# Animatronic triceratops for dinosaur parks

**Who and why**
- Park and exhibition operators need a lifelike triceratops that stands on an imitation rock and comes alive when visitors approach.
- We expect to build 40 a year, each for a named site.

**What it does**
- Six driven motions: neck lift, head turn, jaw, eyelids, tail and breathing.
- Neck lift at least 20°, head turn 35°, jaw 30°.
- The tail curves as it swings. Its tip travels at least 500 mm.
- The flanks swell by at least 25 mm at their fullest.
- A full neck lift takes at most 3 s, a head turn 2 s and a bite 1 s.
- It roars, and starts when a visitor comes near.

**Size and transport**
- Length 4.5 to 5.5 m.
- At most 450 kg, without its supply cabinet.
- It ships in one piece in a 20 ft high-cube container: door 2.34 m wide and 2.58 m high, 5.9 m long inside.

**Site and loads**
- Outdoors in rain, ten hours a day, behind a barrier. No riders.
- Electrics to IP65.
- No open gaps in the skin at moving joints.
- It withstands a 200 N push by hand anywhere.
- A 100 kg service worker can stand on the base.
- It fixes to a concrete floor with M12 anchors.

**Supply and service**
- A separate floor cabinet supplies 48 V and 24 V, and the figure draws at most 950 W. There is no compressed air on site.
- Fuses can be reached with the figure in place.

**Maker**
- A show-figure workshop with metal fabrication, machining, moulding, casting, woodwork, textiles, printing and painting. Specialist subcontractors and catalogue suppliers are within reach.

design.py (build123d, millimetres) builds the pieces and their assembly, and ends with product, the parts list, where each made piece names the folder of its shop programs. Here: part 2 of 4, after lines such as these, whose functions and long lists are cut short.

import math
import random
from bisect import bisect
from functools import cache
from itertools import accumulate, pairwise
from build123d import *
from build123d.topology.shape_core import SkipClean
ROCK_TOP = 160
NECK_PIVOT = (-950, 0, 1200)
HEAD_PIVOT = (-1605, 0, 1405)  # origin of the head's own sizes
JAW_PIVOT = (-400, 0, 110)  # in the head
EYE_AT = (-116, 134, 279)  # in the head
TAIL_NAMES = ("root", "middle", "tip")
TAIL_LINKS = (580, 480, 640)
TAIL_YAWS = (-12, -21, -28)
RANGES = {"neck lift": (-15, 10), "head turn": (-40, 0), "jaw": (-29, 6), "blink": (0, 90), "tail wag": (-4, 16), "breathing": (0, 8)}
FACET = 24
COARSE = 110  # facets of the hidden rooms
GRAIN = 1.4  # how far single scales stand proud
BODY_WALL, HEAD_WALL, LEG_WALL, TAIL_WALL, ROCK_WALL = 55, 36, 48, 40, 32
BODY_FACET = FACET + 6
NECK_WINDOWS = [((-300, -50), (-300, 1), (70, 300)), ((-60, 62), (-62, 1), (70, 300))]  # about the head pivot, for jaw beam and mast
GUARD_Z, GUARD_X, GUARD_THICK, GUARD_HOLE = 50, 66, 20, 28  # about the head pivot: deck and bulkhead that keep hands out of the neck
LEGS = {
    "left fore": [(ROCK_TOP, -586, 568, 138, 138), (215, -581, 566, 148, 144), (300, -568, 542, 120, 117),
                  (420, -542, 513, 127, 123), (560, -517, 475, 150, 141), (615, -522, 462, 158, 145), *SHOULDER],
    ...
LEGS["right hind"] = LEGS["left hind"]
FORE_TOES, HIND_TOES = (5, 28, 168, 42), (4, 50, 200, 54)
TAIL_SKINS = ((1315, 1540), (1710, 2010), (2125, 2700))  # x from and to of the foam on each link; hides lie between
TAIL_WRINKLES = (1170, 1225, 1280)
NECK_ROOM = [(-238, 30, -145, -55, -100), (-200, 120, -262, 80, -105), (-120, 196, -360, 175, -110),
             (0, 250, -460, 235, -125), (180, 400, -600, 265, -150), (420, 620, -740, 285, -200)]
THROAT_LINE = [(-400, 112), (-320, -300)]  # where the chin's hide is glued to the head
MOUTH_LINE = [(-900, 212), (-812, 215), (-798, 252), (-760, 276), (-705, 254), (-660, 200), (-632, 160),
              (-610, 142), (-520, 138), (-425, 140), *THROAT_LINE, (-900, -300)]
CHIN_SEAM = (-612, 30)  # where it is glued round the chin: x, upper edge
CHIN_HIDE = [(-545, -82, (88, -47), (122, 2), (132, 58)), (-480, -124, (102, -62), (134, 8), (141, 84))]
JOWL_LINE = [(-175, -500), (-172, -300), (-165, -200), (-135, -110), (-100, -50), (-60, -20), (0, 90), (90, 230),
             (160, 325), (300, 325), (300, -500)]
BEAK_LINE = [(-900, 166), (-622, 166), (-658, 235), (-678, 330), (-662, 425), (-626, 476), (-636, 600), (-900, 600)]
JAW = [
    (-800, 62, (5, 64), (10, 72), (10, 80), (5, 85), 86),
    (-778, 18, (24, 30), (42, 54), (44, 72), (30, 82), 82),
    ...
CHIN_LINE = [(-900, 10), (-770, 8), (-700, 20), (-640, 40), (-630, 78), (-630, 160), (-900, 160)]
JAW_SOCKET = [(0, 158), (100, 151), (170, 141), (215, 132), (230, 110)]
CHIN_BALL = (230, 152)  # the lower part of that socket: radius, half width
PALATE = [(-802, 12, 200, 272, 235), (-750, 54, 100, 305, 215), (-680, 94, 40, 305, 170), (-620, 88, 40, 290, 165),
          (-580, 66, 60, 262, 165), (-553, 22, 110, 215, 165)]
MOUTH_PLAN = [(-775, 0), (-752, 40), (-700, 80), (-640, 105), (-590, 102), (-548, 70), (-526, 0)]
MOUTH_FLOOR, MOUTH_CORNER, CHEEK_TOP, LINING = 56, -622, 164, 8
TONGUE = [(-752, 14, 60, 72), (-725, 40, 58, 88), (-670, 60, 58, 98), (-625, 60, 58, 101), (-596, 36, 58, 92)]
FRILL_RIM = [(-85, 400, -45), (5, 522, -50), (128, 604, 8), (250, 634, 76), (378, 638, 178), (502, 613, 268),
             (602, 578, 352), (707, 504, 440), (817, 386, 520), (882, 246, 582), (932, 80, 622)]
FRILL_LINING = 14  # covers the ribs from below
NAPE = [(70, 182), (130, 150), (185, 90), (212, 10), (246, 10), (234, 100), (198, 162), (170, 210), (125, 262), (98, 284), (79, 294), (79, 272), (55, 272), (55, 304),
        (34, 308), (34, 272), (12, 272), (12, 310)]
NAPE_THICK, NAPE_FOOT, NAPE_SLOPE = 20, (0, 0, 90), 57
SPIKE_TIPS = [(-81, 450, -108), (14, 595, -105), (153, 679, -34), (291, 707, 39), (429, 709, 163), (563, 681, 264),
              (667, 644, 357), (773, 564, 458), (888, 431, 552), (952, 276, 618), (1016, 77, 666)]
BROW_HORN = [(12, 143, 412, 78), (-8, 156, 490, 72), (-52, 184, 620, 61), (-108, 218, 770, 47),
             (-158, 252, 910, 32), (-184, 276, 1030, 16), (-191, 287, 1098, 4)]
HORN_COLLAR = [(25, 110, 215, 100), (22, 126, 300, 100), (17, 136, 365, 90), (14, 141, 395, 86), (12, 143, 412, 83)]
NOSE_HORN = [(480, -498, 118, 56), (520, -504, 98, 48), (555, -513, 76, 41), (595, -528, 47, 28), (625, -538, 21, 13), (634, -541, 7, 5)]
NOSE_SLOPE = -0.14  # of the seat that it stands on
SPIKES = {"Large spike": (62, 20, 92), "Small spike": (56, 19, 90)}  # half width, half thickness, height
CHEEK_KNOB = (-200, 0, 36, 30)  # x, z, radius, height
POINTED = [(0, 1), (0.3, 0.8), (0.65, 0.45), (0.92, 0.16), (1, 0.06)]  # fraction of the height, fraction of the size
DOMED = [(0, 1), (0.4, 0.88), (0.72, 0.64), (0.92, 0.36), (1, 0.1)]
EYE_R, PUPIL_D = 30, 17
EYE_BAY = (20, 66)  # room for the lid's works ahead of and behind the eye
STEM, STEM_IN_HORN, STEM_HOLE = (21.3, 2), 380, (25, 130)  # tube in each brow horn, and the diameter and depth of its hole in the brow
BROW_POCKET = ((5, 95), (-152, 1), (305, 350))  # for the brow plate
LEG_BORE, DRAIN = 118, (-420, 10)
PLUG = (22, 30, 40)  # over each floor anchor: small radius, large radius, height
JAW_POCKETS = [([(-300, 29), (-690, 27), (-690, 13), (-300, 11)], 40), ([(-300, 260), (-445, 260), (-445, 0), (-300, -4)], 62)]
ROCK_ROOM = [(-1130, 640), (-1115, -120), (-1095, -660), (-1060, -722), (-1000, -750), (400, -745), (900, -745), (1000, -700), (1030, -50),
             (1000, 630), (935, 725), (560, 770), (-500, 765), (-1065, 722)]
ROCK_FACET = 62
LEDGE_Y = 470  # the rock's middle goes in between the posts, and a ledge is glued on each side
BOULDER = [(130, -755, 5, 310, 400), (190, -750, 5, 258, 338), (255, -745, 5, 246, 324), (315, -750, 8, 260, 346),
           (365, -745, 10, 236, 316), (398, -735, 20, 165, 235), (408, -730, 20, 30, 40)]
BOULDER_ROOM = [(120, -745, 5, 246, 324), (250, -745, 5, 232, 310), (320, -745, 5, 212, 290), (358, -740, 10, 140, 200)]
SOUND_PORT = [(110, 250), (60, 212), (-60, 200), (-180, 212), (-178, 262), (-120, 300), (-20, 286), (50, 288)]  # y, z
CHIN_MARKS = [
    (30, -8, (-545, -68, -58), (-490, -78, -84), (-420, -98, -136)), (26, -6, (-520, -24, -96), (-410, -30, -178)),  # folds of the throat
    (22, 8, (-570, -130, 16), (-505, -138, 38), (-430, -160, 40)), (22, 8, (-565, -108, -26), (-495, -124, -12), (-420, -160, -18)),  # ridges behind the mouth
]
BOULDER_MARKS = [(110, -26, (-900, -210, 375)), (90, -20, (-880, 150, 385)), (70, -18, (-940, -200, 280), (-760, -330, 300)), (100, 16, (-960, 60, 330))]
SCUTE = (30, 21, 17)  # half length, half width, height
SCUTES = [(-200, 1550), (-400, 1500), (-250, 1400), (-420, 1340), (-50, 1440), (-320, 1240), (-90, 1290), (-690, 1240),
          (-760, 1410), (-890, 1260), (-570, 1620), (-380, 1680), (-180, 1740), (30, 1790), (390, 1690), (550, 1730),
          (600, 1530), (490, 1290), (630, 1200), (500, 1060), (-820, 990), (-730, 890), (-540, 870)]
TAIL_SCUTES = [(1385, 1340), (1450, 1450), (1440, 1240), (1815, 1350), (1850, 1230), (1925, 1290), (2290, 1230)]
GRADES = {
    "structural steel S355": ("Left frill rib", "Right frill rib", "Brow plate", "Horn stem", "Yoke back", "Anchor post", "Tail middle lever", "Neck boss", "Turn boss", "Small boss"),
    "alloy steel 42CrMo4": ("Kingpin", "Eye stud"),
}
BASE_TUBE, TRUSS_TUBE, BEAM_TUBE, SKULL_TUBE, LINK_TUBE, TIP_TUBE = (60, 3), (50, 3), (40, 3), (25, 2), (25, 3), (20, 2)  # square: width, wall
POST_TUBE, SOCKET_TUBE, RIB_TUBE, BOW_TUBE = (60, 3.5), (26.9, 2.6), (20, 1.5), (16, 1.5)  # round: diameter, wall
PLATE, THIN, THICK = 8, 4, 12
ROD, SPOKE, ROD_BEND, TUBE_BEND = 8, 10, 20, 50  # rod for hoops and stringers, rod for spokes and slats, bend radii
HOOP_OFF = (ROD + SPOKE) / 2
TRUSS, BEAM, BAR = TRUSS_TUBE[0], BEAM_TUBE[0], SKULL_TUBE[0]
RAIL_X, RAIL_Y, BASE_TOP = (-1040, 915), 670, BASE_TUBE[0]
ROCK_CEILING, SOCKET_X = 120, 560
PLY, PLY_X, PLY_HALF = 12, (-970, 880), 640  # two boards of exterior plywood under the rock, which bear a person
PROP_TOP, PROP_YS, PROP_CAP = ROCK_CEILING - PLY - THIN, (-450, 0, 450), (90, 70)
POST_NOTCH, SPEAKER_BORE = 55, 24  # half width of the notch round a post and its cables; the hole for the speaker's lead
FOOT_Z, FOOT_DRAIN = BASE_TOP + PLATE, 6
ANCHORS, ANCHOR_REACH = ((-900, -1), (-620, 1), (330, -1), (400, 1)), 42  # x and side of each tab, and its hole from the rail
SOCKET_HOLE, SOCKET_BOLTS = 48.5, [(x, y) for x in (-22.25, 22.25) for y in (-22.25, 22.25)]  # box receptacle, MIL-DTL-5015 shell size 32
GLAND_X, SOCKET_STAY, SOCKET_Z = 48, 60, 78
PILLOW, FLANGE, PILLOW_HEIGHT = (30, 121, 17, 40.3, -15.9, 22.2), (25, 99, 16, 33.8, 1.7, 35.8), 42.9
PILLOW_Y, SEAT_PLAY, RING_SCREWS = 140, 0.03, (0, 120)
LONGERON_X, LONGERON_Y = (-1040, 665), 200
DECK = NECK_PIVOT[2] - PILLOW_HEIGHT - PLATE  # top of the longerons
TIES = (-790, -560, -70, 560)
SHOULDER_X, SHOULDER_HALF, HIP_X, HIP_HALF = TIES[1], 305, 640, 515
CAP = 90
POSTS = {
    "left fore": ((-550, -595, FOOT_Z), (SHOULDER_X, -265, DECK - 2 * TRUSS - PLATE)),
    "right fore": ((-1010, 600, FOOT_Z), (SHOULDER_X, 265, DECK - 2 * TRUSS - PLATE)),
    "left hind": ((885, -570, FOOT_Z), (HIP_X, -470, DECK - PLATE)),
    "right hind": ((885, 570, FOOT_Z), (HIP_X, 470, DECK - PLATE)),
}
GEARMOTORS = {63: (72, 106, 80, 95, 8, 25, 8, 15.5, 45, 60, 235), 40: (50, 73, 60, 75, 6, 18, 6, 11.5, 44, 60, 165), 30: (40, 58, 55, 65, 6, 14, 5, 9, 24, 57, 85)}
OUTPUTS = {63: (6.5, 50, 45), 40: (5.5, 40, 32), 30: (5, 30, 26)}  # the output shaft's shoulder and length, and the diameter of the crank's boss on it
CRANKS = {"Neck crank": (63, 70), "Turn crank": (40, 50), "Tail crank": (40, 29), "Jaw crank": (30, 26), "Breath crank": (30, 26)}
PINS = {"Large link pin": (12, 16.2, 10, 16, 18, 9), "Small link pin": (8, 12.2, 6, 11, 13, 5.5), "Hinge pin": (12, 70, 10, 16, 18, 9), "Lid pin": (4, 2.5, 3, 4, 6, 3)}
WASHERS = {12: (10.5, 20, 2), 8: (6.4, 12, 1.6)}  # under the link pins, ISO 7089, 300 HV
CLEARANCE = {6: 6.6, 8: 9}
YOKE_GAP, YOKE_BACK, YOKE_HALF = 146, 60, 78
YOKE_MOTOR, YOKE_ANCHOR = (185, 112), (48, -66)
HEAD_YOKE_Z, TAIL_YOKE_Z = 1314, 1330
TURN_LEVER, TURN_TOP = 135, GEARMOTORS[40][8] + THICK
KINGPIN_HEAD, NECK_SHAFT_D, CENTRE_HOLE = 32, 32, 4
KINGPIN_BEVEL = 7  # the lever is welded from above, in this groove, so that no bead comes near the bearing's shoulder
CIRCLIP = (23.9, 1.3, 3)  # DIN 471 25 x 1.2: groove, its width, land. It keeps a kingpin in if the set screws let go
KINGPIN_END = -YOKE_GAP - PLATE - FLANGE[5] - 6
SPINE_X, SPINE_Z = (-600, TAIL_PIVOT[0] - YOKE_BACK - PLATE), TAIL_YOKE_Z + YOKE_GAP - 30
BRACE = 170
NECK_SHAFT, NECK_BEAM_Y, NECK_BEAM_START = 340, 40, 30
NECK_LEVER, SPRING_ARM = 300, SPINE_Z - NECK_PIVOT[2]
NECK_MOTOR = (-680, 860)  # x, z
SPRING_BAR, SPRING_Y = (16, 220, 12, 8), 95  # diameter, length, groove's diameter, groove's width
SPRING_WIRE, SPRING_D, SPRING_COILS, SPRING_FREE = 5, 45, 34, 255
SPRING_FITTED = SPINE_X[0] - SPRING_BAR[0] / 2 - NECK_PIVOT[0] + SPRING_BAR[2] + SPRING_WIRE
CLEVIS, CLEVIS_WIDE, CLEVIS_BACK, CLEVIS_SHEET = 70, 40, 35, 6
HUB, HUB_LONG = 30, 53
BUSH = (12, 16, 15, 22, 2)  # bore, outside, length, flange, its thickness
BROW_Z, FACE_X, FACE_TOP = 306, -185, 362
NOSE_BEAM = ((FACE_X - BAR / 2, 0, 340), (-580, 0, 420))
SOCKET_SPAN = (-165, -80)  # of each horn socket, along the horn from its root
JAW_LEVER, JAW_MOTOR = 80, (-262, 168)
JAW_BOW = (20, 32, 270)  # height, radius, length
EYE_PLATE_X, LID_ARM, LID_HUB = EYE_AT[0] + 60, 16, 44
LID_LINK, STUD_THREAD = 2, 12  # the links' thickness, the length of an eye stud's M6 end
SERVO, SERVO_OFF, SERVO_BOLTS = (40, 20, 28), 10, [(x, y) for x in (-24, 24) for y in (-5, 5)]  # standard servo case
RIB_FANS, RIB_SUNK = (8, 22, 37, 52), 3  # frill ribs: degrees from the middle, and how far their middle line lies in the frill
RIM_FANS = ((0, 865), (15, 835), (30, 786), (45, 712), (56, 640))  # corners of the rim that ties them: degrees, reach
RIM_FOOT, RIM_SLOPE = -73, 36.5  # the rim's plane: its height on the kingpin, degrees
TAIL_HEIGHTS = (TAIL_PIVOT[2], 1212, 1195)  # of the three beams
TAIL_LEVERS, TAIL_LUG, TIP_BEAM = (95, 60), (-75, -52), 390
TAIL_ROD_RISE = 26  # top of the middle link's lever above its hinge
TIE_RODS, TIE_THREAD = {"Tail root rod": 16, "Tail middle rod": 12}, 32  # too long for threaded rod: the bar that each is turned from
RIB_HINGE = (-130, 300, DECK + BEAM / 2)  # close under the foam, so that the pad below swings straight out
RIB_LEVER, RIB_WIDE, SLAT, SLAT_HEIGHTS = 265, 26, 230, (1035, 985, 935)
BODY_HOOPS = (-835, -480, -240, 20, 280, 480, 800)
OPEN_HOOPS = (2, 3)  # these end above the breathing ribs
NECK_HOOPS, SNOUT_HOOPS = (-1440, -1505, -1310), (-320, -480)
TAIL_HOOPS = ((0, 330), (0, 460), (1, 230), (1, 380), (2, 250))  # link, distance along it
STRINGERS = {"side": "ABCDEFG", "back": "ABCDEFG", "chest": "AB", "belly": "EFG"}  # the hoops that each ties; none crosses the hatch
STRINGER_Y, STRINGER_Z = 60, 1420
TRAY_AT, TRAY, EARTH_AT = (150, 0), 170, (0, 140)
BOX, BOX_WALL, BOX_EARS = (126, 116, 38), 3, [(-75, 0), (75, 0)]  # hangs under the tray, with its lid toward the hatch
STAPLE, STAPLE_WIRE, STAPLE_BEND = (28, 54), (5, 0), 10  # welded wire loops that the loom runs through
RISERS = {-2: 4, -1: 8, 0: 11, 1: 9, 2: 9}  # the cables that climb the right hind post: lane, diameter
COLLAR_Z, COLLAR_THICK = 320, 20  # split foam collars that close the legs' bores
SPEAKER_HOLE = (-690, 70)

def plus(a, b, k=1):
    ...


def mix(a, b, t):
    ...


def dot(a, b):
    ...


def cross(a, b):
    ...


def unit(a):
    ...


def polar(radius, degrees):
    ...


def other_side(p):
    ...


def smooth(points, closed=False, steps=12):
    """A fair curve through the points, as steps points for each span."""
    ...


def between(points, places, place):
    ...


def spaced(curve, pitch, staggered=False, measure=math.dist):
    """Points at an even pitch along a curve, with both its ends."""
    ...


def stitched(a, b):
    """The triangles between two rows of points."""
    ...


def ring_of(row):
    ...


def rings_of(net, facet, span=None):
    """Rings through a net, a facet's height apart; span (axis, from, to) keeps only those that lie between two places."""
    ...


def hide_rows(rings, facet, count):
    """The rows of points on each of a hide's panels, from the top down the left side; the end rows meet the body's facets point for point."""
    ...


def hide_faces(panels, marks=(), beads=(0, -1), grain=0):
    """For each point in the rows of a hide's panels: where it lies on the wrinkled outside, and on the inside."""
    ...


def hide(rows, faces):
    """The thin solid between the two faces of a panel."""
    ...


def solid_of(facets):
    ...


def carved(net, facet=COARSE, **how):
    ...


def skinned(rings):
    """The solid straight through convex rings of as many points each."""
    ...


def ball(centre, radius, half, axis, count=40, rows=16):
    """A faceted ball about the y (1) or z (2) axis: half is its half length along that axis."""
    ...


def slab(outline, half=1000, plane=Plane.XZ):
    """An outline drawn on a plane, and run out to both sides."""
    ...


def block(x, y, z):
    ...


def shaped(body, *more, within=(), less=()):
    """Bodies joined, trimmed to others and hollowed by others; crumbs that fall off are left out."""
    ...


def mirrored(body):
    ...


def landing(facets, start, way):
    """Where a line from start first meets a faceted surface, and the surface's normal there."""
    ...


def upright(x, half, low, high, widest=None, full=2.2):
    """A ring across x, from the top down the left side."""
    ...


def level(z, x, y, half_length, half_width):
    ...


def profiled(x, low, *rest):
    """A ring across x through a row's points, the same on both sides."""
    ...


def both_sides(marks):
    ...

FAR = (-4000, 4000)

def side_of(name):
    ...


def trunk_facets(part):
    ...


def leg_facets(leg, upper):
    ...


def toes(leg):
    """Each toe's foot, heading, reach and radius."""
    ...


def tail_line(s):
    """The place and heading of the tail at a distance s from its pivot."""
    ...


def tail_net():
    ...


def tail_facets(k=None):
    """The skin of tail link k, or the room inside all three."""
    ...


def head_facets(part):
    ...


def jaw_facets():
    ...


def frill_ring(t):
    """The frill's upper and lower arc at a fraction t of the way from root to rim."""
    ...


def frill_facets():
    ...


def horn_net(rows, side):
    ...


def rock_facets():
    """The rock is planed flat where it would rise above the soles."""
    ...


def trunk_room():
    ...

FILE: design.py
@cache
def make_left_neck_skin():
    """The foam that fills out the neck's hide, and keeps hands from the linkage."""
    windows = [block(*((low + v, high + v) for v, (low, high) in zip(HEAD_PIVOT, window))) for window in NECK_WINDOWS]
    return shaped(solid_of(trunk_facets("neck")), less=[trunk_room(), *windows])


def make_right_neck_skin():
    return mirrored(make_left_neck_skin())


def guard_edge(start, way):
    """Where a guard meets the neck's foam, about the head pivot."""
    return [round(v) for v in plus(plus(landing(trunk_facets("room"), plus(HEAD_PIVOT, start), way)[0], HEAD_PIVOT, -1), way, 4)]


def make_neck_deck():
    """One half; the mast and the head's cables pass between the two."""
    z, rear = GUARD_Z + GUARD_THICK / 2, GUARD_X + GUARD_THICK
    edge = [tuple(guard_edge((x, 0, z), (*polar(1, a), 0))[:2]) for x, a in ((rear, 90), (0, 90), (0, 110), (0, 130), (0, 150), (0, 170))]
    return plate(GUARD_THICK, outline=[(rear, 0), *edge, (edge[-1][0], 0)], holes=[(0, 0, 2 * GUARD_HOLE)])


def make_neck_bulkhead():
    foot = GUARD_Z + GUARD_THICK
    half = [tuple(guard_edge((GUARD_X + GUARD_THICK / 2, 0, foot), (0, *polar(1, a)))[1:]) for a in (0, 15, 32, 52, 77)]
    return plate(GUARD_THICK, outline=[*half, *((-y, z) for y, z in half[::-1])])


@cache
def tail_hide_panels(k):
    """The hide ahead of the foam of tail link k."""
    span = (0, TAIL_SKINS[k - 1][1] if k else FAR[0], TAIL_SKINS[k][0])
    wrinkles = [(24, -6, *smooth(rings_of(tail_net(), COARSE, (0, x, FAR[1]))[0], closed=True, steps=2)) for x in TAIL_WRINKLES]
    panels = hide_rows(rings_of(tail_net(), FACET if k else FACET - 8, span), BODY_FACET, 2)
    return panels, hide_faces(panels, wrinkles, grain=GRAIN / 2)


def tail_hide(k, side):
    panels, faces = tail_hide_panels(k)
    return hide(panels[side == "right"], faces)


def make_tail_root_left_hide():
    return tail_hide(0, "left")


def make_tail_root_right_hide():
    return tail_hide(0, "right")


def make_tail_middle_left_hide():
    return tail_hide(1, "left")


def make_tail_middle_right_hide():
    return tail_hide(1, "right")


def make_tail_tip_left_hide():
    return tail_hide(2, "left")


def make_tail_tip_right_hide():
    return tail_hide(2, "right")


def tail_skin(k):
    return shaped(solid_of(tail_facets(k)), less=[solid_of(tail_facets())])


def make_tail_root_skin():
    return tail_skin(0)


def make_tail_middle_skin():
    return tail_skin(1)


def make_tail_tip_skin():
    return tail_skin(2)


def jaw_socket():
    rows = [(r or 10, -half) for r, half in JAW_SOCKET] + [(r or 10, half) for r, half in JAW_SOCKET[::-1]]
    rings = [[plus(JAW_PIVOT, (c, y, s)) for c, s in (polar(r, a) for a in range(3, 363, 12))] for r, y in rows]
    return shaped(skinned(rings), within=[slab([plus(JAW_PIVOT[::2], p) for p in ((-260, -10), (50, -10), (50, 55), (-175, 142), (-260, 142))])])


@cache
def palate_body():
    return carved([upright(*row) for row in PALATE], FACET)


def bore_along(start, way, length, d, taper=0):
    across = unit(cross(way, (0.3, 0.5, 0.8)))
    return skinned([[plus(plus(plus(start, way, s), across, c), cross(way, across), v) for c, v in (polar(width / 2, a) for a in range(0, 360, 20))]
                    for s, width in ((0, d + taper / 2), (length, d - taper / 2))])


@cache
def left_head_moulding():
    eye, seat = other_side(EYE_AT), NOSE_HORN[0]
    frill = shaped(solid_of(frill_facets()), less=[block(FAR, (0, FAR[1]), FAR)])
    face = shaped(solid_of(head_facets("face")), less=[slab(JOWL_LINE)])
    return shaped(face, frill, carved(horn_net(HORN_COLLAR, -1), FACET - 6, grain=2 * GRAIN), less=[
        solid_of(head_facets("room")), carved([upright(*row) for row in NECK_ROOM], COARSE - 40),
        slab(MOUTH_LINE), slab(BEAK_LINE, 900), jaw_socket(), ball(JAW_PIVOT, *CHIN_BALL, 1, 30, 10), palate_body(),
        ball(eye, EYE_R + 5, EYE_R + 5, 1, 20, 10),
        block((eye[0] - EYE_BAY[0], eye[0] + EYE_BAY[1]), (eye[1] - 9, 1), (eye[2] - EYE_R - 8, eye[2] + EYE_R + 8)),
        slab([(seat[1] + dx, seat[0] + NOSE_SLOPE * dx + dz) for dx, dz in ((-150, 0), (150, 0), (150, 200), (-150, 200))]), block(*BROW_POCKET)])


@cache
def make_left_head_skin():
    """The hole for the horn's stem lies across the mould's pull, and is drilled afterwards."""
    d, depth = STEM_HOLE
    return shaped(left_head_moulding(), less=[Solid.make_cylinder(d / 2, 2 * depth, Plane(horn_root(-1), z_dir=horn_way(-1)).offset(-depth))])


def make_right_head_skin():
    return mirrored(make_left_head_skin())


@cache
def make_left_frill_lining():
    rings, count = [], 2 * len(FRILL_RIM)
    for ring in (frill_ring(0.18 + 0.065 * k) for k in range(13)):
        pairs = [(pair[:3], pair[3:]) for pair in smooth([over + under for over, under in zip(ring[3:count - 1], ring[-3:count + 3:-1])], steps=2)]
        upper, lower = ([plus(under, unit(plus(under, over, -1)), depth) for over, under in pairs[:len(pairs) // 2 + 1]] for depth in (0, FRILL_LINING))
        rings.append([(x, 0 if y < 1 else -y, z) for x, y, z in upper + lower[::-1]])
    walls = [f for a, b in pairwise(rings) for f in stitched(a + a[:1], b + b[:1])]
    return solid_of(walls + [f for ring in (rings[0][::-1], rings[-1]) for f in stitched(ring[:len(ring) // 2], ring[:len(ring) // 2 - 1:-1])])


def make_right_frill_lining():
    return mirrored(make_left_frill_lining())


def make_nape():
    """Closes the back of the head under the frill, and takes the upper edge of the neck's hide."""
    return slab([*NAPE, *((-y, v) for y, v in NAPE[::-1])], NAPE_THICK / 2, Plane.XY.offset(NAPE_THICK / 2))


def nape_place():
    rise, lean = polar(1, NAPE_SLOPE)
    return Plane(NAPE_FOOT, (0, 1, 0), (lean, 0, -rise)).location


@cache
def chin_hide_panels():
    """From the chin back to the throat; it fans out about the jaw's hinge as the mouth shuts."""
    (x, z), (u, v) = THROAT_LINE[0], unit(plus(*THROAT_LINE, -1))
    centre, rays = (x - 150 * u, 0, z - 150 * v), [polar(1, 50 + 260 * k / 36) for k in range(37)]
    throat = [landing(flipped(head_facets("face"), -1 if s > 0 else 1), plus(centre, (0, -0.01 if s > 0 else 0.01, 0)), (c * u, -s, c * v))[0] for c, s in rays]
    chin = [landing(jaw_facets(), (CHIN_SEAM[0], 0, CHIN_SEAM[1]), (0, *polar(-1, 5 * k)))[0] for k in range(37)]
    net = [chin, *(smooth(profiled(*row, 0)[1:], steps=6) for row in CHIN_HIDE), throat]
    curves = [smooth(ring, steps=3) for ring in rings_of(net, FACET - 7)]
    middle = len(curves[0]) // 2
    panels = [[spaced(curve[half], FACET - 7) for curve in curves] for half in (slice(middle + 1), slice(middle, None))]
    return panels, hide_faces(panels, both_sides(CHIN_MARKS), (-1,), GRAIN / 2)


def chin_hide(k):
    panels, faces = chin_hide_panels()
    return hide(panels[k], faces)


def make_chin_hide_panel_a():
    return chin_hide(0)


def make_chin_hide_panel_b():
    return chin_hide(1)


def make_upper_beak():
    return shaped(solid_of(head_facets("beak")), within=[slab(BEAK_LINE, 900)], less=[slab(MOUTH_LINE), palate_body()])


def make_palate():
    """Its edge clears the floor of the shut mouth, and the tongue lies within it."""
    shut = Pos(JAW_PIVOT) * Rot(0, -RANGES["jaw"][0], 0) * block(FAR, FAR, (FAR[0], MOUTH_FLOOR + LINING + 2 - JAW_PIVOT[2]))
    middle = (PALATE[2][0], 0, PALATE[2][-1])
    hollow = carved([[plus(p, unit(plus(middle, p, -1)), LINING + 3) for p in upright(*row)] for row in PALATE], FACET - 4, grain=GRAIN)
    return shaped(palate_body(), less=[hollow, slab(MOUTH_LINE), shut])


def mouth_bed(low, high, inset=0):
    """The plan of the mouth's floor, between two heights."""
    plan = smooth([*MOUTH_PLAN, *((x, -y) for x, y in MOUTH_PLAN[-2:0:-1])], closed=True, steps=3)[:-1]
    plan = [plus(p, unit(plus((MOUTH_CORNER, 0), p, -1)), inset) for p in plan]
    return slab(plan, (high - low) / 2, Plane.XY.offset((high + low) / 2))


def make_jaw_skin():
    return shaped(solid_of(jaw_facets()), less=[slab(CHIN_LINE), mouth_bed(MOUTH_FLOOR, 300), *(slab(*pocket) for pocket in JAW_POCKETS)])


def make_lower_beak():
    body = carved([profiled(*row) for row in JAW], FACET - 8, sink=-2, span=(0, FAR[0], MOUTH_CORNER - 4))
    return shaped(body, within=[slab(CHIN_LINE)], less=[mouth_bed(MOUTH_FLOOR, 300)])


def make_tongue():
    """The tongue on the lining of the mouth's floor and cheeks."""
    lining = shaped(mouth_bed(MOUTH_FLOOR, CHEEK_TOP), less=[
        mouth_bed(MOUTH_FLOOR + LINING, 300, LINING), block((FAR[0], MOUTH_CORNER), FAR, (MOUTH_FLOOR + 2 * LINING, FAR[1]))])
    return shaped(lining, carved([upright(*row, MOUTH_FLOOR + LINING - 1) for row in TONGUE], FACET - 8, marks=[(22, -6, (-715, 0, 90), (-580, 0, 108))]))


def horn_root(side):
    x, y, z, _ = BROW_HORN[0]
    return (x, side * y, z)


def horn_way(side):
    x, y, z, _ = BROW_HORN[3]
    return unit(plus((x, side * y, z), horn_root(side), -1))


def fluted(net, depth, steps=3):
    """A horn's surface, with fine ridges from root to tip."""
    scatter = random.Random(2)
    ridges, rings = [scatter.uniform(-depth, depth) for _ in range(3 * len(net[0]))], []
    for row in smooth([sum(ring, ()) for ring in net], steps=steps):
        ring = smooth(ring_of(row), closed=True, steps=3)[:-1]
        rings.append([mix(mix(ring[0], ring[len(ring) // 2], 0.5), p, 1 + ridge) for p, ridge in zip(ring, ridges)])
    return skinned(rings)


@cache
def make_left_brow_horn():
    return shaped(fluted(horn_net(BROW_HORN, -1), 0.02), less=[bore_along(plus(horn_root(-1), horn_way(-1), -20), horn_way(-1), STEM_IN_HORN + 20, STEM[0], 5)])


def make_right_brow_horn():
    return mirrored(make_left_brow_horn())


def make_nose_horn():
    return fluted([[(u, y, z + NOSE_SLOPE * (u - x)) for u, y, _ in level(z, x, 0, a, b)] for z, x, a, b in NOSE_HORN], 0.025, 2)


def boss(half_length, half_width, height, shape, lean=0, keel=1):
    """A small horny piece standing on z = 0; shape gives its size at fractions of its height, and a keel over 1 narrows it to a ridge."""
    return skinned([[(half_length * size * c + lean * t * t, half_width * size**keel * s, height * t) for c, s in (polar(1, a) for a in range(0, 360, 24))] for t, size in shape])


def make_large_spike():
    return boss(*SPIKES["Large spike"], POINTED)


def make_small_spike():
    return boss(*SPIKES["Small spike"], POINTED)


def make_scute():
    return boss(*SCUTE, DOMED, keel=2)


def make_cheek_knob():
    return boss(CHEEK_KNOB[2], CHEEK_KNOB[2], CHEEK_KNOB[3], DOMED)


def nail(radius):
    return boss(0.62 * radius, 0.68 * radius, 0.66 * radius, DOMED, 0.3 * radius)


def make_fore_nail():
    return nail(FORE_TOES[-1])


def make_hind_nail():
    return nail(HIND_TOES[-1])


def plug_places():
    """Each plug lies flush with the rock, over an anchor."""
    spots = [(x, side * (RAIL_Y - BASE_TOP / 2 - ANCHOR_REACH)) for x, side in ANCHORS]
    return [(*p, round(landing(rock_facets(), (*p, 2 * ROCK_TOP), (0, 0, -1))[0][2]) - PLUG[2]) for p in spots]


def plug_cone(foot, beyond=0):
    small, large, height = PLUG
    return skinned([[plus(foot, (*polar(small + (large - small) * z / height, a), z)) for a in range(0, 360, 24)] for z in (-beyond, height + beyond)])


def make_rock_plug():
    return plug_cone((0, 0, 0))


def post_in_rock(leg):
    return [round(v) for v in post_at(leg, ROCK_TOP)[:2]]


@cache
def rock():
    """Coated rigid foam on the boards. Its skirt stands on the floor round the base frame and bears a foot on the rim. The feet cover the notches for the posts."""
    notches = [block((x - POST_NOTCH, x + POST_NOTCH), sorted(math.copysign(v, y) for v in (LEDGE_Y - 1, abs(y) + POST_NOTCH)), (BASE_TOP, FAR[1])) for x, y in map(post_in_rock, LEGS)]
    room = skinned([[(x * scale, y * scale, z) for x, y in ROCK_ROOM] for z, scale in ((-10, 1), (85, 0.98), (ROCK_CEILING - PLY, 0.94), (ROCK_CEILING, 0.89))])
    socket = block((SOCKET_X - 75, SOCKET_X + 75), (RAIL_Y, RAIL_Y + 300), (-50, SOCKET_Z + 37))
    return shaped(solid_of(rock_facets()), less=[room, *notches, *(plug_cone(p, 30) for p in plug_places()), socket, bore_along((*SPEAKER_HOLE, 20), (0, 0, 1), ROCK_TOP, SPEAKER_BORE)])


def make_rock():
    return shaped(rock(), less=[block(FAR, (FAR[0], -LEDGE_Y), FAR), block(FAR, (LEDGE_Y, FAR[1]), FAR)])


def make_left_ledge():
    return shaped(rock(), less=[block(FAR, (-LEDGE_Y, FAR[1]), FAR)])


def make_right_ledge():
    return shaped(rock(), less=[block(FAR, (FAR[0], LEDGE_Y), FAR)])


def make_boulder():
    net = [level(*row) for row in BOULDER]
    port = slab(SOUND_PORT, 150, Plane.YZ.offset(BOULDER[0][1] - 230))
    room = carved([level(z, x, y, a - ROCK_WALL, b - ROCK_WALL) for z, x, y, a, b in BOULDER_ROOM], COARSE - 40)
    return shaped(carved(net, ROCK_FACET - 20, marks=BOULDER_MARKS, grain=4 * GRAIN), less=[room, port, block(FAR, FAR, (FAR[0], ROCK_TOP))])


# ---------------------------------------------------------------- where the small pieces sit
def stuck_on(facets, x, z, side, sunk=3):
    """The place of a piece that is glued on one side, pressed a little into the foam."""
    near = [f for f in facets if abs(f[0][0] - x) < 70 and abs(f[0][2] - z) < 70]
    spots = [landing(near, (x + dx, side * 2000, z + dz), (0, -side, 0))[0] for dx, dz in (polar(16, a) for a in (10, 130, 250))]
    normal = unit(cross(plus(spots[1], spots[0], -1), plus(spots[2], spots[0], -1)))
    normal = normal if normal[1] * side > 0 else plus((0, 0, 0), normal, -1)
    return Plane(plus(mix(mix(spots[0], spots[1], 1 / 2), spots[2], 1 / 3), normal, -sunk), cross(normal, (0, 0, 1)), normal).location


def flipped(facets, side):
    return facets if side < 0 else [[other_side(p) for p in f] for f in facets]


def scute_places():
    """Each bump's place, and the skin that carries it."""
    places = []
    for name in ("left", "right"):
        facets = flipped(trunk_facets("torso"), side_of(name)) + leg_facets(f"{name} fore", True) + leg_facets(f"{name} hind", True)
        places += [(stuck_on(facets, x, z, side_of(name)), f"{name.title()} flank-1") for x, z in SCUTES]
    for x, z in TAIL_SCUTES:
        k = sum(x > start for start, _ in TAIL_SKINS) - 1
        places += [(stuck_on(tail_facets(k), x, z, side), f"Tail {TAIL_NAMES[k]} skin-1") for side in (-1, 1)]
    return places


def spike_places(first, last):
    places = []
    for flip in (other_side, tuple):
        rim = [flip(p) for p in (FRILL_RIM[0], *FRILL_RIM, other_side(FRILL_RIM[-1]))]
        for k in range(first, last):
            way = unit(plus(flip(SPIKE_TIPS[k]), rim[k + 1], -1))
            along = unit(plus(rim[k + 2], rim[k], -1))
            way = unit(plus(way, along, -0.7 * dot(way, along)))
            places.append(Plane(plus(rim[k + 1], way, -6), plus(along, way, -dot(along, way)), way).location)
    return places


def nail_places(kind):
    return [Plane(plus(plus(foot, way, reach), (0, 0, 1), 0.7 * radius), (0, 0, -1), way).location
            for side in ("left", "right") for foot, way, reach, radius in toes(f"{side} {kind}")]


def knob_places():
    return [stuck_on(flipped(head_facets("face"), side), *CHEEK_KNOB[:2], side, 6) for side in (-1, 1)]


# ---------------------------------------------------------------- tubes, rods and plates
ON_FLOOR = (Align.CENTER, Align.CENTER, Align.MIN)


def steel_of(name):
    return next((grade for grade, names in GRADES.items() if name.capitalize().startswith(names)), "mild steel S235")


def post_at(leg, z):
    foot, top = POSTS[leg]
    return mix(foot, top, (z - foot[2]) / (top[2] - foot[2]))


def slant(a, b):
    """Degrees by which the line from a to b leans from upright."""
    return math.degrees(math.acos(unit(plus(b, a, -1))[2]))


def post(leg):
    return ("tube", POST_TUBE, math.dist(*POSTS[leg]), slant(*POSTS[leg]), slant(*POSTS[leg]))


# sawn pieces: section, its sizes, length, and the mitres of both ends
SAWN = {
    "Base rail": ("box", BASE_TUBE, RAIL_X[1] - RAIL_X[0]),
    "Base rung": ("box", BASE_TUBE, 2 * RAIL_Y - BASE_TOP),
    "Rock prop": ("box", BEAM_TUBE, PROP_TOP - BASE_TOP),
    "Left fore post": post("left fore"),
    "Right fore post": post("right fore"),
    "Hind post": post("left hind"),
    "Longeron": ("box", TRUSS_TUBE, LONGERON_X[1] - LONGERON_X[0]),
    "Cross tie": ("box", TRUSS_TUBE, 2 * LONGERON_Y - TRUSS),
    "Shoulder beam": ("box", TRUSS_TUBE, 2 * SHOULDER_HALF),
    "Hip beam": ("box", TRUSS_TUBE, 2 * HIP_HALF),
    "Upright": ("box", BEAM_TUBE, SPINE_Z - TRUSS / 2 - DECK),
    "Spine": ("box", TRUSS_TUBE, SPINE_X[1] - SPINE_X[0]),
    "Knee brace": ("box", SKULL_TUBE, BRACE * math.sqrt(2), -45, 45),
    "Neck beam": ("box", BEAM_TUBE, NECK_PIVOT[0] - NECK_BEAM_START - HEAD_PIVOT[0] - YOKE_BACK - PLATE),
    "Skull mast": ("box", BEAM_TUBE, HEAD_PIVOT[2] + BROW_Z - HEAD_YOKE_Z - TURN_TOP),
    "Jaw beam": ("box", SKULL_TUBE, -JAW_PIVOT[0] - CLEVIS_BACK - BEAM / 2),
    "Face post": ("box", SKULL_TUBE, FACE_TOP - JAW_PIVOT[2] - BAR / 2),
    "Nose beam": ("box", SKULL_TUBE, math.dist(*NOSE_BEAM), slant(*NOSE_BEAM) - 90, 0),
    "Horn socket": ("tube", SOCKET_TUBE, SOCKET_SPAN[1] - SOCKET_SPAN[0]),
    "Horn stem": ("tube", STEM, STEM_IN_HORN - SOCKET_SPAN[0]),
    "Jaw drop": ("box", SKULL_TUBE, JAW_PIVOT[2] - HUB / 2 - JAW_BOW[0] - BAR / 2),
    "Jaw bar": ("box", SKULL_TUBE, 2 * JAW_BOW[1] + 30),
    "Tail mast": ("box", BEAM_TUBE, TAIL_YOKE_Z - TURN_TOP - TAIL_HEIGHTS[0] + BEAM / 2 + 8),
    "Tail root beam": ("box", BEAM_TUBE, TAIL_LINKS[0] - BEAM / 2 - CLEVIS_BACK),
    "Tail middle beam": ("box", LINK_TUBE, TAIL_LINKS[1] - HUB / 2 - CLEVIS_BACK),
    "Tail tip beam": ("box", TIP_TUBE, TIP_BEAM),
    "Rib arm": ("box", BEAM_TUBE, RIB_HINGE[1] - CLEVIS_BACK - LONGERON_Y + TRUSS / 2),
    "Rib slat": ("round", (SPOKE, 0), SLAT),
}


def sawn(kind, size, length, start=0, end=0):
    """A length of tube or rod along z from 0, its ends mitred about y."""
    width, wall = size
    with BuildPart() as part:
        with BuildSketch(Plane.XY.offset(-width)):
            if kind == "box":
                RectangleRounded(width, width, 2 * wall)
                RectangleRounded(width - 2 * wall, width - 2 * wall, wall, mode=Mode.SUBTRACT)
            else:
                Circle(width / 2)
                if wall:
                    Circle(width / 2 - wall, mode=Mode.SUBTRACT)
        extrude(amount=length + 2 * width)
        for z, mitre, keep in ((0, start, Keep.TOP), (length, end, Keep.BOTTOM)):
            split(bisect_by=Plane((0, 0, z), z_dir=(-math.tan(math.radians(mitre)), 0, 1)), keep=keep)
    return part.part


def plate(thickness, *lobes, holes=(), outline=None, windows=()):
    """A flat plate on z = 0. Each lobe is the outline round discs (x, y, radius), listed anticlockwise; holes are (x, y, diameter)."""
    with BuildPart() as part:
        with BuildSketch() as sketch:
            if outline:
                Polygon(*outline, align=None)
                fillet(sketch.vertices(), 2)
            for discs in lobes:
                corners = []
                for (x, y, r), (u, v, s) in pairwise([*discs, discs[0]]):
                    normal = math.degrees(math.atan2(v - y, u - x) - math.acos((r - s) / math.hypot(u - x, v - y)))
                    corners += [plus((x, y), polar(r, normal)), plus((u, v), polar(s, normal))]
                    with Locations((x, y)):
                        Circle(r)
                Polygon(*corners, align=None)
            for x, y, d in holes:
                with Locations((x, y)):
                    Circle(d / 2, mode=Mode.SUBTRACT)
            for x, y, length, width, radius, turn in windows:
                with Locations((x, y)):
                    RectangleRounded(length, width, radius, rotation=turn, mode=Mode.SUBTRACT)
        extrude(amount=thickness)
    return part.part


def oblong(x0, x1, y0, y1):
    return [(x0, y0), (x1, y0), (x1, y1), (x0, y1)]


def turned(*profile):
    """A piece turned about z from its outline (radius, z)."""
    with BuildPart() as part:
        with BuildSketch(Plane.XZ):
            Polygon(*profile, align=None)
        revolve(axis=Axis.Z)
    return part.part


def bent(points, size=(ROD, 0), radius=ROD_BEND):
    """Rod or tube, bent in the xy plane through corner points."""
    d, wall = size
    with BuildPart() as part:
        with BuildLine() as path:
            FilletPolyline(*points, radius=radius)
        with BuildSketch(Plane((*points[0], 0), (0, 0, 1), (*plus(points[1], points[0], -1), 0))):
            Circle(d / 2)
            if wall:
                Circle(d / 2 - wall, mode=Mode.SUBTRACT)
        sweep(path=path.wire())
    return part.part


def motor_bolts(size):
    return [polar(GEARMOTORS[size][3] / 2, a) for a in range(45, 360, 90)]


def motor_holes(size, at):
    """The holes for a gearmotor's output face: its pilot and four bolts."""
    pilot, bolt = GEARMOTORS[size][2], GEARMOTORS[size][4]
    return [(*at, pilot + 0.4), *((*plus(at, p), CLEARANCE[bolt]) for p in motor_bolts(size))]


def make_foot_plate():
    """The slot drains the post."""
    slot = [(-CAP / 2, FOOT_DRAIN / 2), (0, FOOT_DRAIN / 2), (0, -FOOT_DRAIN / 2), (-CAP / 2, -FOOT_DRAIN / 2)]
    return plate(PLATE, outline=[*oblong(-CAP / 2, CAP / 2, -CAP / 2, CAP / 2), *slot])

def rock_board(side):
    """Notched round two posts and the loom, with a hole over each floor anchor."""
    (front, rear), way = PLY_X, side_of(side)
    (u, v), (s, t) = ((x, abs(y) - POST_NOTCH) for x, y in (post_in_rock(f"{side} {end}") for end in ("fore", "hind")))
    edge = [(front, 0), (rear, 0), (rear, t), (s - 2 * POST_NOTCH, t), (s - 2 * POST_NOTCH, PLY_HALF), (u + POST_NOTCH, PLY_HALF), (u + POST_NOTCH, v)]
    if u - POST_NOTCH > front:
        edge += [(u - POST_NOTCH, v), (u - POST_NOTCH, PLY_HALF), (front + POST_NOTCH, PLY_HALF)]
    holes = [*((x, y, 2 * PLUG[0] + 10) for x, y, _ in plug_places()), (*SPEAKER_HOLE, SPEAKER_BORE)]
    return plate(PLY, outline=[(x, way * y) for x, y in [*edge, (front, v)]][::way], holes=[hole for hole in holes if hole[1] * way > 0])


def make_left_rock_board():
    return rock_board("left")


def make_right_rock_board():
    return rock_board("right")


def riser_offset(lane):
    return (*polar(46, 180 + 21 * lane), 0)


def collar_plane(leg):
    """Square to a post, with y toward the head."""
    way = unit(plus(POSTS[leg][1], POSTS[leg][0], -1))
    return Plane(post_at(leg, COLLAR_Z), cross((-1, 0, 0), way), way)


def collar_half(cables=()):
    with BuildPart() as part:
        with BuildSketch():
            Circle(LEG_BORE / 2 + 3)
            Circle(POST_TUBE[0] / 2, mode=Mode.SUBTRACT)
            Rectangle(2 * LEG_BORE, LEG_BORE, align=(Align.CENTER, Align.MIN), mode=Mode.INTERSECT)
            for (x, y, _), d in cables:
                with Locations((1.25 * x, 1.25 * y)):
                    SlotCenterToCenter(math.hypot(x, y) / 2, d - 1, rotation=math.degrees(math.atan2(y, x)), mode=Mode.SUBTRACT)
        extrude(amount=COLLAR_THICK)
    return part.part


def make_leg_collar():
    return collar_half()


def make_loom_grommet():
    """The cables are pressed into its slots from outside."""
    plane = collar_plane("right hind")
    return collar_half([(plane.to_local_coords(plane.origin + riser_offset(lane)), d) for lane, d in RISERS.items()])


def make_anchor_tab():
    return plate(PLATE, outline=oblong(-30, 30, 0, 70), holes=[(0, ANCHOR_REACH, 14)])  # M12 floor anchor


def make_socket_plate():
    return plate(THIN, outline=oblong(-70, 70, -34, SOCKET_Z - 4), holes=[(0, 0, SOCKET_HOLE), (-GLAND_X, 0, 12.3), (GLAND_X, 0, 12.3), *((*p, 4) for p in SOCKET_BOLTS)])


def make_socket_stay():
    return plate(THIN, outline=oblong(0, SOCKET_STAY, -20, 20))


def make_post_cap():
    return plate(PLATE, outline=oblong(-CAP / 2, CAP / 2, -CAP / 2, CAP / 2))


def make_prop_cap():
    length, width = PROP_CAP
    return plate(THIN, outline=oblong(-length / 2, length / 2, -width / 2, width / 2))


def make_bearing_pad():
    return plate(PLATE, outline=oblong(-90, 90, -30, LONGERON_Y - PILLOW_Y + 12), holes=[(x * PILLOW[1] / 2, 0, 15.5) for x in (-1, 1)])


def make_neck_motor_plate():
    top, rear, front = DECK - TRUSS - NECK_MOTOR[1], SHOULDER_X - TRUSS / 2 - NECK_MOTOR[0], TIES[0] - TRUSS / 2 - NECK_MOTOR[0]
    return plate(PLATE, outline=[(-65, -65), (65, -65), (rear, 60), (rear, top), (front, top)], holes=[*motor_holes(63, (0, 0)), (-8, 150, 60)])


def make_breath_motor_plate():
    return plate(PLATE, outline=oblong(-45, 45, -45, RIB_LEVER - BEAM / 2 - 10), holes=[*motor_holes(30, (0, 0)), (0, 115, 50)])


def make_jaw_motor_plate():
    return plate(PLATE, outline=oblong(-42, 42, -42, JAW_MOTOR[1] - JAW_PIVOT[2] + 6), holes=motor_holes(30, (0, 0)))


def kingpin_holes():
    return [(0, 0, 36), *((0, y * FLANGE[1] / 2, 15.5) for y in (-1, 1))]


def make_yoke_shelf():
    x, y = YOKE_MOTOR
    return plate(PLATE, [(-20, 20 - YOKE_HALF, 20), (YOKE_BACK + 10, 20 - YOKE_HALF, 20), (x, y, 54), (-20, YOKE_HALF - 20, 20)],
                 holes=[*kingpin_holes(), *motor_holes(40, YOKE_MOTOR)])


def make_yoke_plate():
    return plate(PLATE, outline=oblong(-40, YOKE_BACK + PLATE + 6, -YOKE_HALF, YOKE_HALF), holes=kingpin_holes())


def make_yoke_back():
    return plate(PLATE, outline=oblong(0, YOKE_GAP, 8 - YOKE_HALF, YOKE_HALF - 8), holes=[(40, 0, 44)])


def make_turn_lever():
    return plate(PLATE + 2, [(0, 0, 36), (TURN_LEVER, 0, 16)], holes=[(0, 0, KINGPIN_HEAD + 0.2), (TURN_LEVER, 0, 10)])


def cheek(*lever):
    lobes = [[(0, 0, 42), (-170, 0, 14)], [(0, 0, 34), (0, SPRING_ARM, 20)], *([(0, 0, 38), (*p, 17)] for p in lever)]
    return plate(PLATE + 2, *lobes, holes=[(0, 0, NECK_SHAFT_D + 0.2), (0, SPRING_ARM, SPRING_BAR[0] + 0.2), *((*p, 10) for p in lever)])


def make_neck_cheek():
    return cheek()


def make_neck_lever():
    return cheek((0, -NECK_LEVER))


def hub_lever(reach, pin=6):
    """A lever that is welded to one face of a hinge's hub."""
    return plate(max(PLATE, pin), [(HUB / 2 + 2, 2 - HUB / 2, 2), (reach, 0, pin + 4), (HUB / 2 + 2, HUB / 2 - 2, 2)], holes=[(reach, 0, pin)])


def make_jaw_lever():
    return hub_lever(JAW_LEVER)


def make_tail_middle_lever():
    return hub_lever(TAIL_LEVERS[0], 10)


def make_tail_tip_lever():
    return hub_lever(TAIL_LEVERS[1])


def make_tail_lug():
    return plate(PLATE, [(0, 0, 15), (0, TAIL_LUG[1], 10)], holes=[(0, TAIL_LUG[1], 6)])


def make_rib_plate():
    """Hangs from its hub, with the slats on its outer edge and a lever that reaches inward to the rod."""
    half, top, pin = RIB_WIDE / 2, -HUB / 2 - 2, (LONGERON_Y - RIB_HINGE[1], -RIB_LEVER)
    knee = (0, -RIB_LEVER, half)
    return plate(PLATE, [(half - 2, top, 2), (2 - half, top, 2), knee], [knee, (*pin, 10)], holes=[(*pin, 6)])


def socket_on_plate(side):
    return plus(horn_root(side), horn_way(side), (BROW_Z + PLATE / 2 - horn_root(side)[2]) / horn_way(side)[2])


def make_brow_plate():
    x, y, _ = socket_on_plate(1)
    lean, d = math.acos(horn_way(1)[2]), SOCKET_TUBE[0] + 0.2
    slots = [(x, side * y, d / math.cos(lean) + PLATE * math.tan(lean), d, d / 2 - 0.1, math.degrees(math.atan2(*horn_way(side)[1::-1]))) for side in (-1, 1)]
    half = [(FACE_X + BAR / 2, 20), (-75, 48), (-10, 48), (x - 30, y + 26), (x + 30, y + 26), (122, 78), (138, 26)]
    return plate(PLATE, outline=[*((u, -v) for u, v in half), *half[::-1]], windows=slots, holes=[(-105, 0, 44), (0, 0, 20)])


def make_eye_plate():
    y, top = EYE_AT[1], BROW_Z - EYE_AT[2]
    half = [(45, -22), (y + 9, -10), (y + 9, 10), (60, top)]
    return plate(THIN, outline=[*half, *((-u, v) for u, v in half[::-1])], windows=[(SERVO_OFF, 0, SERVO[0] + 0.5, SERVO[1] + 0.5, 0.5, 0)],
                 holes=[(-y, 0, 6.2), (y, 0, 6.2), *((u + SERVO_OFF, -v, 3) for u, v in SERVO_BOLTS)])


def lid_pins(side):
    """The pins of a lid's link, as y and height from the middle between the eyes: on the servo's horn, on the lid."""
    return polar(-side * LID_ARM, 45), plus((side * EYE_AT[1], 0), polar(LID_ARM, 90 + side * 45))


def lid_link(side):
    length = math.dist(*lid_pins(side))
    return plate(LID_LINK, [(0, 0, 4.5), (length, 0, 4.5)], holes=[(0, 0, 4.1), (length, 0, 4.1)])


def make_left_lid_link():
    return lid_link(-1)


def make_right_lid_link():
    return lid_link(1)


def make_board_tray():
    half, reach = TRAY / 2, LONGERON_Y + 10
    side = [(30, -reach), (half, -60), (half, 60), (30, reach)]
    return plate(THIN, outline=[*side, *((-x, -y) for x, y in side)], holes=[*((*p, 4) for p in BOX_EARS), (*EARTH_AT, 6)])


def boss_screw(size):
    """Height of a boss's set screw, clear of the gearmotor's bolt heads."""
    return (GEARMOTORS[size][8] + PLATE + 2) / 2


def crank_boss(size):
    """Takes the whole length of the output shaft's key."""
    (shaft, key, key_top, seat), (shoulder, _, d) = GEARMOTORS[size][5:9], OUTPUTS[size]
    with BuildPart() as part:
        with BuildSketch(Plane.XY.offset(shoulder)):
            Circle(d / 2)
            Circle(shaft / 2, mode=Mode.SUBTRACT)
            Rectangle(key_top + 0.3, key, align=(Align.MIN, Align.CENTER), mode=Mode.SUBTRACT)  # keyway, DIN 6885
        extrude(amount=seat + THICK - shoulder)
        with BuildSketch(Plane((0, 0, boss_screw(size)), z_dir=(0, 1, 0))):
            Circle(3)  # set screw M6
        extrude(amount=d, mode=Mode.SUBTRACT)
    return part.part


def make_neck_boss():
    return crank_boss(63)


def make_turn_boss():
    return crank_boss(40)


def make_small_boss():
    return crank_boss(30)


def crank(name, throws=(1,)):
    size, throw = CRANKS[name]
    d, pin = OUTPUTS[size][2], 10 if size > 30 else 6
    return plate(THICK, *([(0, 0, d / 2 + 8), (way * throw, 0, 1.5 * pin)] for way in throws), holes=[(0, 0, d + 0.2), *((way * throw, 0, pin) for way in throws)])


def make_tail_crank():
    return crank("Tail crank")


def make_neck_crank():
    return crank("Neck crank")


def make_turn_crank():
    return crank("Turn crank")


def make_jaw_crank():
    return crank("Jaw crank")


def make_breath_crank():
    return crank("Breath crank", (1, -1))


def make_clevis():
    """A bent U about the hinge's axis z, its back toward -x."""
    with BuildPart() as part:
        with BuildSketch(Plane.XZ):
            for inset, mode in ((0, Mode.ADD), (CLEVIS_SHEET, Mode.SUBTRACT)):
                with Locations((inset - CLEVIS_BACK, 0)):
                    RectangleRounded(200, CLEVIS - 2 * inset, 2 * CLEVIS_SHEET - inset, align=(Align.MIN, Align.CENTER), mode=mode)
        extrude(amount=CLEVIS_WIDE, both=True)
        with BuildSketch():
            SlotCenterPoint((-CLEVIS_BACK, 0), (0, 0), CLEVIS_WIDE)
        extrude(amount=CLEVIS, both=True, mode=Mode.INTERSECT)
        Hole(BUSH[0] / 2)
    return part.part


def make_hinge_hub():
    with BuildPart() as part:
        Box(HUB, HUB, HUB_LONG)
        Hole(BUSH[1] / 2)
    return part.part


def shaft_outline(d, low, high):
    return [(0, low), (d / 2 - 1, low), (d / 2, low + 1), (d / 2, high - 1), (d / 2 - 1, high), (0, high)]


def make_neck_shaft():
    shoulder = PILLOW_Y + PILLOW[4]
    end = [(NECK_SHAFT_D / 2, shoulder), ((PILLOW[0] - SEAT_PLAY) / 2, shoulder), *shaft_outline(PILLOW[0] - SEAT_PLAY, 0, NECK_SHAFT / 2)[3:]]
    return turned(*((r, -z) for r, z in end[::-1]), *end)


def make_kingpin():
    seat, r, low, (groove, wide, land) = PLATE + FLANGE[5], (FLANGE[0] - SEAT_PLAY) / 2, KINGPIN_END, CIRCLIP
    return turned((0, low + CENTRE_HOLE), (CENTRE_HOLE * math.tan(math.pi / 6), low), (r - 1, low), (r, low + 1),
                  (r, low + land), (groove / 2, low + land), (groove / 2, low + land + wide), (r, low + land + wide),
                  (r, seat), (KINGPIN_HEAD / 2, seat), (KINGPIN_HEAD / 2, TURN_TOP - KINGPIN_BEVEL), (KINGPIN_HEAD / 2 - KINGPIN_BEVEL, TURN_TOP), (0, TURN_TOP))


def make_spring_bar():
    d, length, groove, wide = SPRING_BAR
    outline = shaft_outline(d, -length / 2, length / 2)
    grooves = [(r / 2, y + dz * wide / 2) for y in (-SPRING_Y, SPRING_Y) for r, dz in ((d, -1), (groove, -1), (groove, 1), (d, 1))]
    return turned(*outline[:3], *grooves, *outline[3:])


def anchor_height():
    return TAIL_YOKE_Z - PLATE - TAIL_HEIGHTS[0] - TAIL_ROD_RISE - PINS["Large link pin"][1] - 2 * WASHERS[12][2]


def make_anchor_post():
    with BuildPart() as part:
        Cylinder(11, anchor_height(), align=ON_FLOOR)
        with Locations((0, 0, anchor_height())):
            Hole(5, 18)
            Hole(4.25, 22)
    return part.part


def make_eye_stud():
    """Its collar is drawn onto the eye plate at z = 0 by a nut; the lid turns on it and the eyeball is glued on its end."""
    collar, tip = EYE_PLATE_X - EYE_AT[0] - LID_HUB - 0.3, EYE_PLATE_X - EYE_AT[0] - 10
    return turned(*shaft_outline(6, -STUD_THREAD, 0)[:3], (3, 0), (4.5, 0), (4.5, collar), (3, collar), *shaft_outline(6, 0, tip)[3:])


def tie_rod(name):
    """Bar with a thread on each end, from z = 0 down."""
    put_together()
    (d, length), bar = STUDS[name], TIE_RODS[name]
    end = [(0, 0), (d / 2 - 1, 0), (d / 2, -1), (d / 2, -TIE_THREAD), (bar / 2, -TIE_THREAD)]
    return turned(*end, *((r, -length - z) for r, z in end[::-1]))


def make_tail_root_rod():
    return tie_rod("Tail root rod")


def make_tail_middle_rod():
    return tie_rod("Tail middle rod")


def make_balance_spring():
    with BuildPart() as part:
        with BuildSketch(Plane.XZ), Locations((0, SPRING_FITTED / 2)):
            SlotOverall(SPRING_FITTED + SPRING_WIRE, SPRING_D - 0.4, rotation=90)
            SlotOverall(SPRING_FITTED - SPRING_WIRE, SPRING_D - 2 * SPRING_WIRE + 0.4, rotation=90, mode=Mode.SUBTRACT)
            Rectangle(SPRING_D, SPRING_FITTED, mode=Mode.INTERSECT)
        extrude(amount=SPRING_WIRE / 2, both=True)
        with BuildSketch(Plane.XY.offset(SPRING_D - 10)):
            Circle(SPRING_D / 2)
            Circle(SPRING_D / 2 - SPRING_WIRE, mode=Mode.SUBTRACT)
        extrude(amount=SPRING_FITTED - 2 * (SPRING_D - 10))
    return part.part


# ---------------------------------------------------------------- hoops, stringers and ribs, bent to the foam's room
def tail_frame(k, height=None):
    at = tail_line(sum(TAIL_LINKS[:k]))[0]
    return Plane((*at, TAIL_HEIGHTS[k] if height is None else height), (*polar(1, TAIL_YAWS[k]), 0), (0, 0, 1))


@cache
def hoop_seats():
    """For each hoop: the room that it lies in, the middle of its spoke, its heading, its centre's height above the spoke, and whether it is open below."""
    seats = {}
    for k, x in enumerate(BODY_HOOPS):
        z = (DECK if x < LONGERON_X[1] else SPINE_Z + TRUSS / 2) + SPOKE / 2
        seats[f"Body hoop {'ABCDEFG'[k]}"] = (trunk_facets("room"), (x, 0, z), 0, 1230 - z + 100 * (x > 400), k in OPEN_HOOPS)
    for letter, x in zip("ABC", NECK_HOOPS):
        seats[f"Neck hoop {letter}"] = (trunk_facets("room"), (x, 0, NECK_PIVOT[2] - BEAM / 2 - SPOKE / 2), 0, 80, False)
    for letter, x in zip("AB", SNOUT_HOOPS):
        z = between(NOSE_BEAM[::-1], [p[0] for p in NOSE_BEAM[::-1]], x)[2] - (BAR + SPOKE) / 2 / math.sin(math.radians(slant(*NOSE_BEAM)))
        seats[f"Snout hoop {letter}"] = (head_facets("room"), (x, 0, z), 0, -55, True)
    for letter, (k, s) in zip("ABCDE", TAIL_HOOPS):
        rise = (-BEAM - SPOKE, BAR + SPOKE, TIP_TUBE[0] + SPOKE)[k] / 2
        seats[f"Tail hoop {letter}"] = (tail_facets(), tuple(tail_frame(k).from_local_coords((s, 0, rise))), TAIL_YAWS[k], (75, -12, -18)[k], False)
    return seats


@cache
def hoop_corners(name):
    """A hoop's corners, across and up from its spoke, which lies against its front."""
    room, spoke, yaw, rise, is_open = hoop_seats()[name]
    centre, step = plus(spoke, (*polar(HOOP_OFF, yaw), rise)), 30 if name.startswith(("Body", "Neck")) else 45
    side = []
    for k in range(round((120 if is_open else 180) / step)):
        up, out = polar(1, step * (k + 0.5))
        reach = sum(math.dist(centre, landing(room, centre, (*polar(way * out, yaw + 90), up))[0]) for way in (-1, 1)) / 2
        side.append((round(reach * out), round(reach * up + rise)))
    side += [] if is_open else [(0.5, side[-1][1])]
    return [*((-u, v) for u, v in side[::-1]), *side]


def hoop_reach(name, height, inside=0):
    """How far out a hoop's middle line lies at a height above its spoke, or a rod that touches it from inside."""
    (u, v), (s, t) = next((a, b) for a, b in pairwise(hoop_corners(name)) if a[0] > 0 and a[1] > height >= b[1])
    return u + ((s - u) * (v - height) - inside * math.hypot(s - u, t - v)) / (v - t)


def spoke_of(hoop):
    return ("round", (SPOKE, 0), 2 * math.ceil(hoop_reach(hoop, 0)) + 4)


def stringer_corners(which):
    """A stringer runs straight past the inside of its body hoops."""
    corners = []
    for name in (f"Body hoop {letter}" for letter in STRINGERS[which]):
        x, _, z = hoop_seats()[name][1]
        heights = [z + v for _, v in hoop_corners(name)]
        out = {"side": hoop_reach(name, STRINGER_Z - z, ROD - 0.03), "back": max(heights) - ROD}.get(which, min(heights) + ROD)
        corners += [(x + HOOP_OFF - 25, out), (x + HOOP_OFF + 25, out)]
    return corners


def rim_plane():
    ahead, up = polar(1, RIM_SLOPE)
    return Plane((0, 0, RIM_FOOT), (ahead, 0, up), (-up, 0, ahead))


def rim_corners():
    half = [(round(x / math.cos(math.radians(RIM_SLOPE))), round(y)) for x, y in (polar(reach, fan) for fan, reach in RIM_FANS)]
    return [*((u, -v) for u, v in half[:0:-1]), *half]


def make_frill_rim():
    return bent(rim_corners(), BOW_TUBE, TUBE_BEND)


def rim_crossing(k):
    """Where the rim crosses a right rib's plane, and the way that it runs there, in the rib's own axes."""
    rib = Plane((0, 0, 0), (*polar(1, RIB_FANS[k]), 0), (*polar(1, RIB_FANS[k] - 90), 0))
    corners = [tuple(rib.to_local_coords(rim_plane().from_local_coords(p))) for p in rim_corners()]
    a, b = next((a, b) for a, b in pairwise(corners) if a[2] > 0 > b[2])
    return mix(a, b, a[2] / (a[2] - b[2]))[:2], unit(plus(b, a, -1))


@cache
def rib_corners(k):
    """A frill rib lies on the brow plate, the outermost under it, and runs out under the frill to the rim: distance from the kingpin, height."""
    end, root = rim_crossing(k)[0], BROW_Z + PLATE + RIB_TUBE[0] / 2 if k < 3 else BROW_Z - RIB_TUBE[0] / 2
    under = [(r, round(landing(frill_facets(), (*polar(r, RIB_FANS[k]), -200), (0, 0, 1))[0][2]) + RIB_SUNK) for r in (round(end[0] * t) for t in (0.39, 0.61, 0.8))]
    return [(85, root), (168, root), *under, plus(end, unit(plus(end, under[-1], -1)), -5)]


def frill_rib(k, side):
    """Its end is notched to the rim."""
    end, (u, v, w) = rim_crossing(k)
    tube = bent(rib_corners(k), RIB_TUBE, TUBE_BEND)
    with BuildPart() as part:
        add(tube)
        with Locations(Plane((*end, 0), z_dir=(u, v, side * w))):
            Cylinder(BOW_TUBE[0] / 2, 2 * RIB_TUBE[0], mode=Mode.SUBTRACT)
    return part.part


def staple_corners():
    width, height = STAPLE
    return [(0, -width / 2), (height, -width / 2), (height, width / 2), (0, width / 2)]


def make_loom_staple():
    return bent(staple_corners(), STAPLE_WIRE, STAPLE_BEND)


def jaw_bow_corners():
    _, radius, length = JAW_BOW
    return [(0, -radius), (length, -radius), (length, radius), (0, radius)]


def make_jaw_bow():
    (_, radius, length), (d, wall) = JAW_BOW, BOW_TUBE
    with BuildPart() as part:
        with BuildLine() as path:
            leg = Line((0, -radius), (length - radius, -radius))
            bow = JernArc(leg @ 1, leg % 1, radius, 180)
            Line(bow @ 1, (0, radius))
        with BuildSketch(Plane.YZ), Locations((-radius, 0)):
            Circle(d / 2)
            Circle(d / 2 - wall, mode=Mode.SUBTRACT)
        sweep(path=path.wire())
    return part.part


def make_base_rail():
    return sawn(*SAWN["Base rail"])


def make_base_rung():
    return sawn(*SAWN["Base rung"])


def make_rock_prop():
    return sawn(*SAWN["Rock prop"])


def make_left_fore_post():
    return sawn(*SAWN["Left fore post"])


def make_right_fore_post():
    return sawn(*SAWN["Right fore post"])


def make_hind_post():
    return sawn(*SAWN["Hind post"])


def make_longeron():
    return sawn(*SAWN["Longeron"])


def make_cross_tie():
    return sawn(*SAWN["Cross tie"])


def make_shoulder_beam():
    return sawn(*SAWN["Shoulder beam"])


def make_hip_beam():
    return sawn(*SAWN["Hip beam"])


def make_upright():
    return sawn(*SAWN["Upright"])


def make_spine():
    return sawn(*SAWN["Spine"])


def make_knee_brace():
    return sawn(*SAWN["Knee brace"])


def make_neck_beam():
    return sawn(*SAWN["Neck beam"])


def make_skull_mast():
    return sawn(*SAWN["Skull mast"])


def make_jaw_beam():
    return sawn(*SAWN["Jaw beam"])


def make_face_post():
    return sawn(*SAWN["Face post"])


def make_nose_beam():
    return sawn(*SAWN["Nose beam"])
